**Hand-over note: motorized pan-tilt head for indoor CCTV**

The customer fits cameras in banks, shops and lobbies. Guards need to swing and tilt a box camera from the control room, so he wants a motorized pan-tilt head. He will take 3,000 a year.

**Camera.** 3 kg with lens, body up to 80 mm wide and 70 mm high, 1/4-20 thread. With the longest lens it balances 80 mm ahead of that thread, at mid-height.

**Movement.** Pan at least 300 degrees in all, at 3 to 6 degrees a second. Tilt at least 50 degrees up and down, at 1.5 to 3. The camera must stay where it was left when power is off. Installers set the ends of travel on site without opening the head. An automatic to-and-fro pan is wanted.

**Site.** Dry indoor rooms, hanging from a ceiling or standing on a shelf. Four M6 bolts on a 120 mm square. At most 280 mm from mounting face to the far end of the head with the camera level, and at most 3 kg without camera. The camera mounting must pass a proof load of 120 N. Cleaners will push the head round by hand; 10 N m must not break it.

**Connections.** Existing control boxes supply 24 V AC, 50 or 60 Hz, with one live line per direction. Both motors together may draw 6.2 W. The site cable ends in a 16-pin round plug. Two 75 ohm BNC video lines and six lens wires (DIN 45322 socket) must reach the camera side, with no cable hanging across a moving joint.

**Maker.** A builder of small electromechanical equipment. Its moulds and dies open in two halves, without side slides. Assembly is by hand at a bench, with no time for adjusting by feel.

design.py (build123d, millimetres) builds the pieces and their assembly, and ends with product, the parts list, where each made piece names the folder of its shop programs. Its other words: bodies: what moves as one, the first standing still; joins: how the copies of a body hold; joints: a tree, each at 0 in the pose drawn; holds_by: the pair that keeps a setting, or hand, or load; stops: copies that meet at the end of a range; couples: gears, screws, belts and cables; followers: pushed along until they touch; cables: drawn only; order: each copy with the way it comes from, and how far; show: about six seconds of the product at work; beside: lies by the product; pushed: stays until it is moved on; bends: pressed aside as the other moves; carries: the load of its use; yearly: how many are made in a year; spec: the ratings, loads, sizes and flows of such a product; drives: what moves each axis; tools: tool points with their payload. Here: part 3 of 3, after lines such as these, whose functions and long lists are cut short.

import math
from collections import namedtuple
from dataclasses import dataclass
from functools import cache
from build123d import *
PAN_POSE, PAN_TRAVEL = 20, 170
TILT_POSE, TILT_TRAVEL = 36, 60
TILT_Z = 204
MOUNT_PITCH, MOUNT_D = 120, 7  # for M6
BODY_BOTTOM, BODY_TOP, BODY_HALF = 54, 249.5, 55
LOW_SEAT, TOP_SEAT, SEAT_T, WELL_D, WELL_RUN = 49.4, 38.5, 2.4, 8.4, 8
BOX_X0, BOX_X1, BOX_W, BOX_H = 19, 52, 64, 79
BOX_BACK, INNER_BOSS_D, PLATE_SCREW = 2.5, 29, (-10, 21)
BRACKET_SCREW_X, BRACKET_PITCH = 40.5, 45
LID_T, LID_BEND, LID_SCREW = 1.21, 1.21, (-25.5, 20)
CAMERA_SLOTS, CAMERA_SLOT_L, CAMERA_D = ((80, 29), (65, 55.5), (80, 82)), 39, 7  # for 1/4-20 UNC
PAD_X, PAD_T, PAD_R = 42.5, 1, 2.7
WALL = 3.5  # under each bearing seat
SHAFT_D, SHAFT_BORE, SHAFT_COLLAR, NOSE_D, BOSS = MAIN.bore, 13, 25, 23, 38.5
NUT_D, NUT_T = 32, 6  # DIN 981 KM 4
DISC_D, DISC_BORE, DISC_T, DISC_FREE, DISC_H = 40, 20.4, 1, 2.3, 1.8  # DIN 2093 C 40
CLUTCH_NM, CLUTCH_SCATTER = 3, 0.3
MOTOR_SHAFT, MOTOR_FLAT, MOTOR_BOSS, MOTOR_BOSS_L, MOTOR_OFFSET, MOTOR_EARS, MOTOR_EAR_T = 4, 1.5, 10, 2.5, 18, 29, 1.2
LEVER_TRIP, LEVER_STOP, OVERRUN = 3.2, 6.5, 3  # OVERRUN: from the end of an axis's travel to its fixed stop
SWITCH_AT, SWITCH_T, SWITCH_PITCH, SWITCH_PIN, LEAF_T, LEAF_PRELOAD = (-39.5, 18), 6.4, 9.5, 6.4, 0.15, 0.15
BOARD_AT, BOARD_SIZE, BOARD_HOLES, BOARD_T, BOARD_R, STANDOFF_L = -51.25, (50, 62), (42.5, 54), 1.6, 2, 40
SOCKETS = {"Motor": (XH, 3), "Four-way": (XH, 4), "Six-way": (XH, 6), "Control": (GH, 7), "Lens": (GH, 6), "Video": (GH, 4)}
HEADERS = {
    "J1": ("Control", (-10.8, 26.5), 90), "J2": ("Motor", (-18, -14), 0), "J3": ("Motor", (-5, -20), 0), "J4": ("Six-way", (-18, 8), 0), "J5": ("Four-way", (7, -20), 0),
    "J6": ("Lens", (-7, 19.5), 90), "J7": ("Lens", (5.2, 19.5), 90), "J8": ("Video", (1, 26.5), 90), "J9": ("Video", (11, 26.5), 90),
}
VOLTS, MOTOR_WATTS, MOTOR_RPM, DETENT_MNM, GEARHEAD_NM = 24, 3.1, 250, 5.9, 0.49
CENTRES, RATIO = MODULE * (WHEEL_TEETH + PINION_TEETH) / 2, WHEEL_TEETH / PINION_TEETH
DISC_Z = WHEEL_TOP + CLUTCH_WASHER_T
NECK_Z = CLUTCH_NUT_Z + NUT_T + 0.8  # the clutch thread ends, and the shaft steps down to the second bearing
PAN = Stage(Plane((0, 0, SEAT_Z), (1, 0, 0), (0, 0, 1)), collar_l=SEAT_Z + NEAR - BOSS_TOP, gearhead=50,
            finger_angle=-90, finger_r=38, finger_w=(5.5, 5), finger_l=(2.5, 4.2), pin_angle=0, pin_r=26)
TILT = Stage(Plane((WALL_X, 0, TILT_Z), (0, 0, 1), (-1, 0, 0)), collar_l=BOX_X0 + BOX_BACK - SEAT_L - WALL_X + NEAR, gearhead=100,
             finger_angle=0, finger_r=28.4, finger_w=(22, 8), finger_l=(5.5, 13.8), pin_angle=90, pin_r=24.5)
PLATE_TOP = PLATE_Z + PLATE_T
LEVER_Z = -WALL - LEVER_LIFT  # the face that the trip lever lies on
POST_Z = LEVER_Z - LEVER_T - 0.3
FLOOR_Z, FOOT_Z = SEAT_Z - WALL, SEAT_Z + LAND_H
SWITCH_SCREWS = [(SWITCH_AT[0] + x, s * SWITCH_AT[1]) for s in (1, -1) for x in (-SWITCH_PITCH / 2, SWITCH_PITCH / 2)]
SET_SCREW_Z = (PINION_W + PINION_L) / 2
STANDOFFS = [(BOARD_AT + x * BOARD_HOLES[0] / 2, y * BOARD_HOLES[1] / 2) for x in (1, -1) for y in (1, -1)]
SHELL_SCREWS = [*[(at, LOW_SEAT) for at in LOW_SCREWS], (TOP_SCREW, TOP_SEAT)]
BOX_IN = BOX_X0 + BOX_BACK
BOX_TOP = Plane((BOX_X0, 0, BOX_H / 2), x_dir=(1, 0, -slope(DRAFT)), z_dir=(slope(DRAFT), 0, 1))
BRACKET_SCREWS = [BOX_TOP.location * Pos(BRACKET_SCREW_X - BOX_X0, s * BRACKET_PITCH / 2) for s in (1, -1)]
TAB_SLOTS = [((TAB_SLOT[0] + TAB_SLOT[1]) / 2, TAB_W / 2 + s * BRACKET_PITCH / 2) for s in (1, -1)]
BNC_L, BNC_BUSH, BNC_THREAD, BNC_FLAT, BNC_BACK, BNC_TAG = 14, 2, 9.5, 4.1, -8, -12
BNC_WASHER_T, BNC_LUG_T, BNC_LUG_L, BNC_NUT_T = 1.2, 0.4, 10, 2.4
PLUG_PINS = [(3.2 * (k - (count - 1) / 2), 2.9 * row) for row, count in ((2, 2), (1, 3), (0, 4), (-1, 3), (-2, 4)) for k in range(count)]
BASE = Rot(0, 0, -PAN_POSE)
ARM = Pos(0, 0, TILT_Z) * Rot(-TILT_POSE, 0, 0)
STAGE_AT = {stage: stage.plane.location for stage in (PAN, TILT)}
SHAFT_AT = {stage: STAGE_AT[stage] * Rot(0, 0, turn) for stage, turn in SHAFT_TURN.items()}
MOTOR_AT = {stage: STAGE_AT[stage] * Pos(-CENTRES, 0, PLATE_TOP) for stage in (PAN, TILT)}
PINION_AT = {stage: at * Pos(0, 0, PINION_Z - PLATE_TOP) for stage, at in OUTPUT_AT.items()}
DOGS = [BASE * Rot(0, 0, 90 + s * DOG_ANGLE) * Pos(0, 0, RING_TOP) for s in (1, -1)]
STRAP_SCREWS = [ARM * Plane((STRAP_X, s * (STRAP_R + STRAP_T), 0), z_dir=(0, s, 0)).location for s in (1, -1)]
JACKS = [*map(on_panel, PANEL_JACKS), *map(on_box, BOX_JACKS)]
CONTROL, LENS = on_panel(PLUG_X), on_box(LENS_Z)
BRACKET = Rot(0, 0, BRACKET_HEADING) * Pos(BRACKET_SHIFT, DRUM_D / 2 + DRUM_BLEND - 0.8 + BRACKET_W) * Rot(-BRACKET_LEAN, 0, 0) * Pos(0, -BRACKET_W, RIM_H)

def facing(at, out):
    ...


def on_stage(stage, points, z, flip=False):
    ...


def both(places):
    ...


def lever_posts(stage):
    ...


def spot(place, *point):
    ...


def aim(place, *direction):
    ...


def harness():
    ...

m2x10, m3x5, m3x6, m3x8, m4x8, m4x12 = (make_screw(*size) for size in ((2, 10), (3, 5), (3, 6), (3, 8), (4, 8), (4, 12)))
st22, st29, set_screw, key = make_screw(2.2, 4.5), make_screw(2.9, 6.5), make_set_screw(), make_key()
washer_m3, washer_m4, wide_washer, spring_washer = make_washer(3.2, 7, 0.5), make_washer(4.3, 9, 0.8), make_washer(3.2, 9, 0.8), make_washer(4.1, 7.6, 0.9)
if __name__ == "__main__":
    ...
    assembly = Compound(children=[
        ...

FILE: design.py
        *[at * facing((MOTOR_FLAT + 3, 0, SET_SCREW_Z), (1, 0, 0)) * set_screw for at in PINION_AT.values()],  # Set screw
        *[at * wide_washer for at in both(lambda s: on_stage(s, lever_posts(s), POST_Z, True))],  # Lever washer
        *[at * m3x6 for at in both(lambda s: on_stage(s, lever_posts(s), POST_Z - 0.8, True))],  # Lever screw
        *[at * m2x10 for at in both(lambda s: on_stage(s, SWITCH_SCREWS, -WALL - SWITCH_T, True))],  # Switch screw
        *[at * m3x6 for at in on_stage(TILT, STANDOFFS, PLATE_TOP + STANDOFF_L + BOARD_T)],  # Board screw
        *[facing((x, s * (seat + SEAT_T), z), (0, s, 0)) * m3x8 for s in (-1, 1) for (x, z), seat in SHELL_SCREWS],  # Shell screw
        *[at * washer_m3 for at in STRAP_SCREWS],  # Tilt dog washer
        *[at * Pos(0, 0, 0.5) * m3x8 for at in STRAP_SCREWS],  # Tilt dog screw
        *[ARM * facing((BOX_IN + LID_T, PLATE_SCREW[0], s * PLATE_SCREW[1]), (1, 0, 0)) * m3x6 for s in (1, -1)],  # Connector plate screw
        *[ARM * facing((BOX_X1, LID_SCREW[0], s * LID_SCREW[1]), (1, 0, 0)) * st22 for s in (1, -1)],  # Lid screw
        *[ARM * at * washer_m4 for at in BRACKET_SCREWS],  # Bracket washer
        *[ARM * at * Pos(0, 0, 0.8) * spring_washer for at in BRACKET_SCREWS],  # Bracket spring washer
        *[ARM * at * Pos(0, 0, 1.7) * m4x12 for at in BRACKET_SCREWS],  # Bracket screw
    ])


def copies(piece, *numbers):
    """Names of copies: all up to one number, or the numbers listed."""
    return [f"{piece}-{k}" for k in (numbers[0] if isinstance(numbers[0], (range, tuple)) else range(1, numbers[0] + 1))]


def made(folder, material, finish, **more):
    return {"folder": folder, "material": material, "finish": finish, **more}


def bought(name, finish, material, grams, **more):
    return {"bought": name, "finish": finish, "material": material, "grams": grams, **more}


def thread(male, d, pitch, start, end):
    return {"male": male, "d": d, "pitch": pitch, "from": [0, 0, start], "to": [0, 0, end]}


def screws(size, *pieces, finish="nickel"):
    return {piece: {"bought": size, "finish": finish} for piece in pieces}


def put(names, way, travel=40, **more):
    return {"put": [names] if isinstance(names, str) else names, "from": [round(v, 4) for v in way], "travel": travel, **more}


def put_by(names, *moves):
    return {"put": [names] if isinstance(names, str) else names, "path": [[round(v, 3) for v in move] for move in moves]}


def socket_steps(k):
    out = aim(JACKS[k - 1], 0, 0, 1)
    return [put([f"BNC {part}-{k}" for part in ("jack", "dielectric", "contact", "bush")], out), *[put(f"BNC {part}-{k}", -out) for part in ("washer", "lug", "nut")]]


def share(stage):
    """Which copies of the shared pieces belong to a stage, when it has so many of each."""
    return lambda piece, count: copies(piece, range(1 + count * (stage is TILT), 1 + count * (1 + (stage is TILT))))


def frame_steps(stage, name):
    up, mine = stage.plane.z_dir, share(stage)
    return [
        put([f"{name} bearing outer ring-1", f"{name} bearing inner ring-1"], -up),
        put(mine("Stop pin", 1), -up),
        put(mine("Pillar", 3), up, 20),
        put(mine("Frame screw", 3), -up),
        put(f"{name} trip lever-1", -up),
        put(mine("Lever washer", 2), -up), put(mine("Lever screw", 2), -up),
        *[put([switch, leaf], -up) for switch, leaf in zip(mine("Limit switch", 2), mine("Switch leaf", 2))],
        put(mine("Switch screw", 4), -up),
    ]


def drive_steps(stage, name):
    """Each part goes on straight along the shaft. The motor comes last, through its pilot hole, with the pinion on."""
    up, mine, axis = stage.plane.z_dir, share(stage), name.lower()
    return [
        put_by(mine("Key", 2)[0], up * 3, aim(SHAFT_AT[stage], 1, 0, 0) * 4),
        *[put(copy, up, 45) for copy in (mine("Clutch hub", 1), f"{name} wheel-1", mine("Clutch washer", 1), mine("Clutch spring", 1), mine("Clutch nut", 1))],
        {"group": f"{axis} plate", "steps": [
            put(f"{name} bearing cup-1", up), put([*mine("Cup bearing outer ring", 1), *mine("Cup bearing inner ring", 1)], up),
            put(f"{name} plate-1", up), put(mine("Cup screw", 3), -up),
        ]},
        put(f"@{axis} plate", up, 45), put(mine("Plate screw", 3), up),
        put(f"{name} wave washer-1", up), put(f"{name} circlip-1", up),
        {"group": f"{axis} motor", "steps": [
            put([f"{name} gearmotor-1", f"{name} motor shaft-1"], up), put(f"{name} pinion-1", -up), put(mine("Set screw", 1), aim(PINION_AT[stage], 1, 0, 0), 20),
        ]},
        put(f"@{axis} motor", up, 45), put(mine("Motor screw", 2), up, 50),
    ]


def shaft_threads(stage):
    return [thread(True, SHAFT_D, 1, stage.start, stage.seat), thread(True, SHAFT_D, 1, NECK_Z, DISC_Z)]


GREY, BEIGE = "#a39d97 paint", "#cfc196 plastic"
DIE_CAST, SHEET, LEVER_SHEET, BAR = "aluminium A380", "steel DC01", "structural steel S355", "free-cutting steel 11SMnPb30"
BNC = "BNC bulkhead jack 75 ohm, insulated, 3/8-32"
DIN = "DIN 45322 panel socket, 6 contacts, snap-in"  # for an angled plug, or a straight one that stands 34 proud at most: a longer one meets the shoulder
ROUND = "circular receptacle, 16 pins, 5 A, shell 21, square flange"
SWITCH = "subminiature long-overtravel microswitch with leaf lever, changeover, 5 A 125 V AC; at the leaf it opens after 2.7 +-1.1 of a travel of 8.5"
MOTOR = f"geared motor, synchronous and reversible, {VOLTS} V AC {MOTOR_WATTS} W, {MOTOR_RPM} rpm, detent torque {DETENT_MNM} mN m at the rotor, gearhead {{}}:1 for {GEARHEAD_NM} N m"
MAIN_BEARING, CUP_BEARING = "ball bearing 6804 ZZ, 20 x 32 x 7", "ball bearing 6903 ZZ, 17 x 30 x 7"
X, Y, Z = Vector(1, 0, 0), Vector(0, 1, 0), Vector(0, 0, 1)
BACK, SIDE = aim(BASE, 0, 1, 0), aim(BASE, 1, 0, 0)
CAMERA_AT = spot(ARM, BRACKET_SCREW_X - TAB_SLOTS[0][0] + CAMERA_SLOTS[0][0], 0, BOX_H / 2 - PAD_T)  # on the pad, with the bracket fitted
JACK_PARTS = ("jack", "dielectric", "contact", "bush", "washer", "lug", "nut")
HEADER_COPIES = [copy for kind in SOCKETS for copy in copies(f"{kind} header", sum(kind == row[0] for row in HEADERS.values()))]
PLUG_COPIES = [name.replace("header", "plug") for name in HEADER_COPIES]
STAGES = ((PAN, "Pan"), (TILT, "Tilt"))

product = {
    "name": "Motorized pan-tilt head",
    "yearly": 3000,
    "pieces": {
        "Base": made("base", DIE_CAST, GREY),
        "Connector cover": made("connector_cover", SHEET, GREY),
        "Bottom cover": made("bottom_cover", SHEET, "zinc steel"),
        "Pan ring": made("pan_ring", DIE_CAST, "#2a2a2c paint"),
        "Pan dog": made("pan_dog", "zinc", "black paint"),
        "Pan spindle": made("pan_spindle", BAR, "blackened steel", threads=shaft_threads(PAN)),
        "Pan wheel": made("wheel", "brass C360", "brass"),
        "Turntable": made("turntable", DIE_CAST, "aluminium"),
        "Frame": made("frame", DIE_CAST, "aluminium"),
        "Pan plate": made("pan_plate", SHEET, "zinc steel"),
        "Pan bearing cup": made("bearing_cup", "aluminium 6061-T6", "aluminium"),
        "Pan pinion": made("pinion", "steel C45", "blackened steel"),
        "Pan trip lever": made("pan_lever", LEVER_SHEET, "blackened steel"),
        "Tilt shaft": made("tilt_shaft", BAR, "blackened steel", threads=shaft_threads(TILT)),
        "Tilt wheel": made("wheel", "brass C360", "brass"),
        "Tilt plate": made("tilt_plate", SHEET, "zinc steel"),
        "Tilt bearing cup": made("bearing_cup", "aluminium 6061-T6", "aluminium"),
        "Tilt pinion": made("pinion", "steel C45", "blackened steel"),
        "Tilt trip lever": made("tilt_lever", LEVER_SHEET, "blackened steel"),
        "Clutch hub": made("clutch_hub", BAR, "blackened steel"),
        "Clutch washer": made("clutch_washer", SHEET, "blackened steel"),
        "Pillar": made("pillar", BAR, "zinc steel"),
        "Board": made("board", "FR4", "green plastic"),
        "Front shell": made("front_shell", "ABS", BEIGE),
        "Rear shell": made("rear_shell", "ABS", BEIGE),
        "Tilt box": made("tilt_box", DIE_CAST, GREY),
        "Box lid": made("box_lid", SHEET, GREY),
        "Connector plate": made("connector_plate", SHEET, "#1c2028 paint"),
        "Tilt dog": made("tilt_dog", SHEET, "blackened steel"),
        "Camera bracket": made("camera_bracket", DIE_CAST, GREY),
        "Camera pad": made("camera_pad", "rubber", "black rubber"),
        "Pan gearmotor": bought(MOTOR.format(PAN.gearhead), "zinc steel", "steel", 257),
        "Pan motor shaft": bought(MOTOR.format(PAN.gearhead), "steel", "steel", 3),
        "Tilt gearmotor": bought(MOTOR.format(TILT.gearhead), "zinc steel", "steel", 257),
        "Tilt motor shaft": bought(MOTOR.format(TILT.gearhead), "steel", "steel", 3),
        **{f"{name} bearing inner ring": bought(MAIN_BEARING, "steel", "steel", 7) for _, name in STAGES},
        **{f"{name} bearing outer ring": bought(MAIN_BEARING, "steel", "steel", 11) for _, name in STAGES},
        "Cup bearing inner ring": bought(CUP_BEARING, "steel", "steel", 7),
        "Cup bearing outer ring": bought(CUP_BEARING, "steel", "steel", 11),
        "Key": bought("parallel key DIN 6885 A 4x4x8", "steel", "steel", 0.9),
        "Clutch spring": bought(f"disc spring DIN 2093 C 40, 40 x 20.4 x 1, free height {DISC_FREE}, fitted {DISC_H}", "blackened steel", "spring steel", 7.3),
        **{f"{name} circlip": bought("circlip DIN 471 17x1", "blackened steel", "spring steel", 0.8, flexible=True) for _, name in STAGES},
        **{f"{name} wave washer": bought("wave spring washer 17 x 21, free height 1.4, fitted 0.8", "blackened steel", "spring steel", 0.3) for _, name in STAGES},
        "Lock washer": bought("conical serrated spring washer for M20, 21 x 30 x 1.5, pressed flat", "blackened steel", "spring steel", 4),
        **{nut: bought("locknut DIN 981 KM 4, M20x1", "steel", "steel", 20, threads=[thread(False, SHAFT_D, 1, 0, NUT_T)]) for nut in ("Spindle nut", "Shaft nut", "Clutch nut")},
        **{bush: bought("split nylon cable bush for a 13 hole", "white plastic", "PA6", 0.3) for bush in ("Spindle bush", "Shaft bush")},
        "Cable grommet": bought("split rubber cable grommet for a 13 hole", "black rubber", "rubber", 0.8),
        "Stop pin": bought("dowel pin ISO 8734 4x14, hardened", "steel", "steel", 1.4),
        "Limit switch": bought(SWITCH, "black plastic", "PBT", 1.6),
        "Switch leaf": bought(SWITCH, "stainless steel", "stainless spring steel 301", 0.12, flexible=True),
        "Standoff": bought("hexagon standoff M3x40, male and female", "brass", "brass", 8, threads=[thread(True, 3, 0.5, 0, -5), thread(False, 3, 0.5, STANDOFF_L, STANDOFF_L - 7)]),
        **{f"{kind} {part}": bought(f"JST {series.name} {part}, {pins} ways, {series.amps} A", "white plastic", "PA6", round(0.04 * pins * series.pitch, 1))
           for kind, (series, pins) in SOCKETS.items() for part in ("header", "plug")},
        "Cable clip": bought("nylon P-clip for a 6 bundle", "white plastic", "PA6", 0.3),
        "Earth lug": bought("toothed solder lug M3", "tin", "brass", 0.2),
        "BNC jack": bought(BNC, "nickel", "brass", 7, threads=[thread(True, BNC_THREAD, 0.794, 0, BNC_BACK)]),
        "BNC dielectric": bought(BNC, "white plastic", "PTFE", 0.6),
        "BNC contact": bought(BNC, "gold", "phosphor bronze", 0.5),
        "BNC bush": bought(BNC, "white plastic", "PA6", 0.3),
        "BNC washer": bought("insulating washer for a 3/8 jack", "white plastic", "PA6", 0.1),
        "BNC lug": bought("solder lug with D hole for a 3/8 jack", "tin", "brass", 0.3),
        "BNC nut": bought("panel nut 3/8-32", "nickel", "brass", 1.3, threads=[thread(False, BNC_THREAD, 0.794, 0, BNC_NUT_T)]),
        "Lens socket": bought(DIN, "#dcd9cf plastic", "PBT", 4),
        "Lens socket insert": bought(DIN, "black plastic", "PBT", 2),
        "Control connector": bought(ROUND, "nickel", "zinc", 22),
        "Control connector insert": bought(ROUND, "black plastic", "PBT", 5),
        "Control connector pin": bought(ROUND, "silver", "brass", 0.06),
        **screws("ISO7045 M2x10", "Switch screw"),
        **screws("TAPPING 2.2x4.5", "Lid screw"),
        **screws("TAPPING 2.9x6.5", "Connector screw"),
        **screws("ISO7045 M3x5", "Motor screw"),
        **screws("ISO7045 M3x6", "Cup screw", "Cover screw", "Bottom screw", "Earth screw", "Clip screw", "Lever screw", "Board screw", "Connector plate screw"),
        **screws("ISO7045 M3x8", "Tilt dog screw", finish="brass"),
        **screws("ISO7089 M3", "Tilt dog washer", finish="brass"),
        **screws("ISO7045 M3x8", "Pan dog screw", "Ring screw", "Shell screw"),
        **screws("ISO7045 M4x8", "Frame screw", "Plate screw"),
        **screws("ISO7045 M4x12", "Foot screw", "Bracket screw"),
        **screws("ISO7089 M4", "Bracket washer"),
        "Set screw": {"bought": "ISO4026 M3x3"},
        "Lever washer": bought("washer DIN 9021 M3", "zinc steel", "steel", 0.3),
        "Bracket spring washer": bought("spring washer DIN 127 M4", "nickel", "spring steel", 0.2),
    },
    "bodies": {
        "base": ["Base-1"],
        "body": [
            "Turntable-1", "Frame-1", "Front shell-1", "Rear shell-1", "Board-1", *HEADER_COPIES, *PLUG_COPIES,
            *[f"{name} {piece}" for _, name in STAGES for piece in ("plate-1", "bearing cup-1", "gearmotor-1", "bearing outer ring-1")],
            *[copy for piece in ("Pillar", "Frame screw", "Plate screw", "Cup screw", "Shell screw") for copy in copies(piece, 6)],
            *[copy for piece in ("Limit switch", "Switch leaf", "Standoff", "Board screw", "Motor screw", "Foot screw", "Lever washer", "Lever screw") for copy in copies(piece, 4)],
            *copies("Stop pin", 2), *copies("Cup bearing outer ring", 2), *copies("Switch screw", 8), *copies("Cable clip", (2, 3)), *copies("Clip screw", (2, 3)),
        ],
        "arm": [
            "Tilt shaft-1", "Tilt wheel-1", "Tilt box-1", "Box lid-1", "Connector plate-1", "Tilt bearing inner ring-1", "Tilt wave washer-1", "Tilt circlip-1", "Shaft nut-1",
            "Lens socket-1", "Lens socket insert-1", "Shaft bush-1", "Cable grommet-1", *copies("Key", (3, 4)), *[f"BNC {part}-{k}" for part in JACK_PARTS for k in (3, 4)],
            *[f"{piece}-2" for piece in ("Clutch hub", "Clutch washer", "Clutch spring", "Clutch nut", "Cup bearing inner ring", "Lock washer")],
            *[copy for piece in ("Tilt dog", "Tilt dog washer", "Tilt dog screw", "Connector plate screw", "Lid screw", "Bracket washer", "Bracket spring washer", "Bracket screw") for copy in copies(piece, 2)],
        ],
        "pan output": ["Pan motor shaft-1", "Pan pinion-1", "Set screw-1"],
        "tilt output": ["Tilt motor shaft-1", "Tilt pinion-1", "Set screw-2"],
        "pan lever": ["Pan trip lever-1"],
        "tilt lever": ["Tilt trip lever-1"],
    },
    # Spindle nut and shaft nut are tightened to 25 N m. Threadlocker holds all four locknuts, the set screws, and the screws of feet, pillars, cups, motors and levers.
    "joins": [
        ["Camera pad-1", "Camera bracket-1", "glue"],
        ["Stop pin-1", "Turntable-1", "press"],
        ["Stop pin-2", "Frame-1", "press"],
        ["Lens socket insert-1", "Lens socket-1", "press"],  # inserts, pins and switch leaves come fitted in their units
        ["Control connector insert-1", "Control connector-1", "press"],
        *[[pin, "Control connector insert-1", "press"] for pin in copies("Control connector pin", len(PLUG_PINS))],
        ["Lens socket-1", "Connector plate-1", "snap"],
        ["Pan bearing outer ring-1", "Turntable-1", "press"],
        ["Tilt bearing outer ring-1", "Frame-1", "press"],
        *[[*share(stage)("Cup bearing outer ring", 1), f"{name} bearing cup-1", "press"] for stage, name in STAGES],
        ["Pan circlip-1", "Pan spindle-1", "snap"],
        ["Tilt circlip-1", "Tilt shaft-1", "snap"],
        *[[bush, "Pan spindle-1", "press"] for bush in copies("Spindle bush", 2)],
        *[[bush, "Tilt shaft-1", "press"] for bush in ("Shaft bush-1", "Cable grommet-1")],
        *[[leaf, switch, "press"] for leaf, switch in zip(copies("Switch leaf", 4), copies("Limit switch", 4))],
        *[[header, "Board-1", "solder"] for header in HEADER_COPIES],
        *[[plug, header, "press"] for plug, header in zip(PLUG_COPIES, HEADER_COPIES)],  # each plug clicks into its header
    ],
    "joints": [
        {"name": "pan", "type": "hinge", "on": "base", "moves": "body", "at": [0, 0, FLOOR_Z], "axis": [0, 0, 1], "range": [-PAN_TRAVEL - PAN_POSE, PAN_TRAVEL - PAN_POSE]},
        {"name": "tilt", "type": "hinge", "on": "body", "moves": "arm", "at": [0, 0, TILT_Z], "axis": [1, 0, 0], "range": [TILT_POSE - TILT_TRAVEL, TILT_POSE + TILT_TRAVEL]},
        *[{"name": f"{name.lower()} pinion", "type": "hinge", "on": "body", "moves": f"{name.lower()} output", "at": MOTOR_AT[stage].position, "axis": stage.plane.z_dir} for stage, name in STAGES],
        *[{"name": f"{name.lower()} trip", "type": "hinge", "on": "body", "moves": f"{name.lower()} lever", "at": spot(STAGE_AT[stage], 0, 0, LEVER_Z), "axis": stage.plane.z_dir,
           "range": [-LEVER_STOP, LEVER_STOP], "holds_by": [share(stage)("Switch leaf", 2)[0], f"{name} trip lever-1"]} for stage, name in STAGES],
    ],

    # The limit switches end both ranges. The dogs are drawn against their datums, at full travel, and can only be set inward.
    # Three degrees further, the stop pins meet the fin of the pan ring and the gap in the tilt hub.
    "stops": [{"joint": f"{name.lower()} trip", "at": s * LEVER_STOP, "between": [f"{name} trip lever-1", *share(stage)("Stop pin", 1)]} for stage, name in STAGES for s in (1, -1)],
    "couples": [
        {"follows": "pan pinion", "drive": "pan", "ratio": RATIO, "between": ["Pan pinion-1", "Pan wheel-1"]},
        {"follows": "tilt pinion", "drive": "tilt", "ratio": RATIO, "between": ["Tilt pinion-1", "Tilt wheel-1"]},
    ],
    "followers": [{"joint": f"{name.lower()} trip", "between": [f"{name} trip lever-1", *copies(f"{name} dog", 2)], "pushed": True} for _, name in STAGES],
    "bends": [[leaf, f"{name} trip lever-1"] for stage, name in STAGES for leaf in share(stage)("Switch leaf", 2)],
    # The clutches set rated and peak. They slip at 2.7 to 3.3 N m, and a gearhead's limit is 3.3 N m at the axis, so a stall or a hand strips nothing.
    "drives": [{"joint": name.lower(), "by": [f"{name} gearmotor-1", f"{name} motor shaft-1"], "rated": CLUTCH_NM - CLUTCH_SCATTER, "peak": CLUTCH_NM,
                "speed": round(6 * MOTOR_RPM / stage.gearhead / RATIO, 1)} for stage, name in STAGES],
    "tools": [{"on": "Tilt box-1", "at": CAMERA_AT, "payload_kg": 3}],
    # Supply: 24 V AC, 0.26 A with both motors running, from the control box (which holds fuse, keys and off switch) through the control connector.
    # Control lines, 6 cores (common, left, right, up, down, auto pan): control connector to J1 of the board.
    # Pan motor, 0.13 A: J2, phase capacitor C1. Tilt motor, 0.13 A: J3, phase capacitor C2. Each has a lead of 3 cores.
    # Pan limit switches: J4. Each opens its direction's line; the left one pulls in, and the right one drops, the self-holding relay K1 that reverses auto pan.
    # Tilt limit switches: J5. Each opens its direction's line.
    # Lens lines, 6 V DC under 0.1 A, 6 cores: control connector to J6, across the board, and J7 to the lens socket.
    # Video and genlock, two 75 ohm coaxial cables: base jacks to J8, across the board, and J9 to the box's jacks. Each screen ends on its jack's lug and has a pin of its own.
    # Earth: control connector to the lug in the base.
    # Pan harness and tilt harness are each soldered to their panel on the bench. Their plugs, 10 x 4.2 at most, are threaded one by one
    # through the 13 bore of one shaft, before the split bushes go in. The clips are closed with both axes at mid-travel and no twist in the bundles.
    # They are of torsion cable for +-360 degrees a metre: loose fine-stranded 26 AWG FEP wires, and coaxial cable with a served screen.
    "cables": harness(),
    "order": [
        put("Base-1", Z),
        put("Pan ring-1", Z), put(copies("Ring screw", 3), Z),
        put("Pan dog-1", Z, 20), put("Pan dog-2", Z, 20),
        *[put(f"Pan dog screw-{k}", aim(at, 1, 0, 0), 20) for k, at in enumerate(DOGS, 1)],
        {"group": "spindle", "steps": [put("Pan spindle-1", Z), put("Key-2", SIDE, 20)]},
        put("@spindle", Z), put("Lock washer-1", -Z), put("Spindle nut-1", -Z),
        {"group": "turntable", "steps": [put("Turntable-1", Z), *frame_steps(PAN, "Pan")]},
        put("@turntable", Z, 60), *drive_steps(PAN, "Pan"),
        {"group": "frame", "steps": [
            put("Frame-1", Z), *frame_steps(TILT, "Tilt"),
            {"group": "shaft", "steps": [put("Tilt shaft-1", X), put("Key-4", aim(ARM, 0, 0, 1), 20)]},
            put("@shaft", X, 70), *drive_steps(TILT, "Tilt"),
            put(copies("Standoff", 4), -X, 60),
            {"group": "board", "steps": [put("Board-1", -X), put(HEADER_COPIES, -X)]},
            put("@board", -X), put(copies("Board screw", 4), -X),
        ]},
        put("@frame", Z, 60), put(copies("Foot screw", 4), Z),
        {"group": "box", "steps": [
            put("Tilt box-1", X),
            *[step for k, at in enumerate(STRAP_SCREWS, 1) for step in (put(f"Tilt dog-{k}", -X), put(f"Tilt dog washer-{k}", aim(at, 0, 0, 1)), put(f"Tilt dog screw-{k}", aim(at, 0, 0, 1)))],
            *[put(copies(piece, 2), aim(ARM, *BOX_TOP.z_dir)) for piece in ("Bracket washer", "Bracket spring washer", "Bracket screw")],
        ]},
        put("@box", X), put("Lock washer-2", X), put("Shaft nut-1", X),
        {"group": "box sockets", "steps": [put("Connector plate-1", X), *socket_steps(3), *socket_steps(4),
                                           put(["Lens socket-1", "Lens socket insert-1"], aim(LENS, 0, 0, 1))]},
        put("@box sockets", aim(LENS, 0, 0, 1)), put(copies("Connector plate screw", 2), X),
        put("Cable grommet-1", X), put("Shaft bush-1", -X),
        put("Box lid-1", X), put(copies("Lid screw", 2), X),
        {"group": "base sockets", "steps": [put("Connector cover-1", BACK), *socket_steps(1), *socket_steps(2),
                                            put(["Control connector-1", "Control connector insert-1", *copies("Control connector pin", len(PLUG_PINS))], BACK), put(copies("Connector screw", 4), BACK)]},
        put("@base sockets", BACK), put("Cover screw-1", SIDE), put("Cover screw-2", -SIDE),
        put("Spindle bush-1", -Z), put("Spindle bush-2", Z, 10),
        put(["Cable clip-1", "Earth lug-1"], -Z), put(["Clip screw-1", "Earth screw-1"], -Z),
        put(copies("Cable clip", (2, 3)), -X, 60), put(copies("Clip screw", (2, 3)), -X, 60), put(PLUG_COPIES, -X),
        put("Bottom cover-1", -Z), put(copies("Bottom screw", 4), -Z),
        put("Rear shell-1", Y, 90), put(copies("Shell screw", (4, 5, 6)), Y),
        put("Front shell-1", -Y, 90), put(copies("Shell screw", (1, 2, 3)), -Y),
        {"group": "bracket", "steps": [put("Camera bracket-1", Z), put("Camera pad-1", Z)]},
        put_by("@bracket", Z * 2, aim(BRACKET, 0, 1, 0) * 60 + Z * 6),
    ],
    "show": [
        {"move": {"tilt": TILT_POSE}, "seconds": 1},
        {"move": {"pan": 110, "tilt": 85}, "seconds": 1.5},
        {"move": {"pan": -130, "tilt": 10}, "seconds": 2.5},
        {"move": {"pan": 0, "tilt": 0}, "seconds": 1.5},
    ],
    "carries": [{"on": ["Tilt box-1"], "newtons": 30}],
    "beside": ["Camera bracket-1", "Camera pad-1"],
    "spec": {"grams": 2700, "volts": VOLTS, "watts": 2 * MOTOR_WATTS, "size": [None, None, BODY_TOP + 5], "mates": [["Base-1", f"holes {MOUNT_PITCH}"]],
             "loads": [{"on": "Tilt box-1", "newtons": 4 * 30, "way": [0, 0, -1], "at": CAMERA_AT}]},  # the mounting's proof load, four times the camera's weight: the clutch may slip to the stop
}
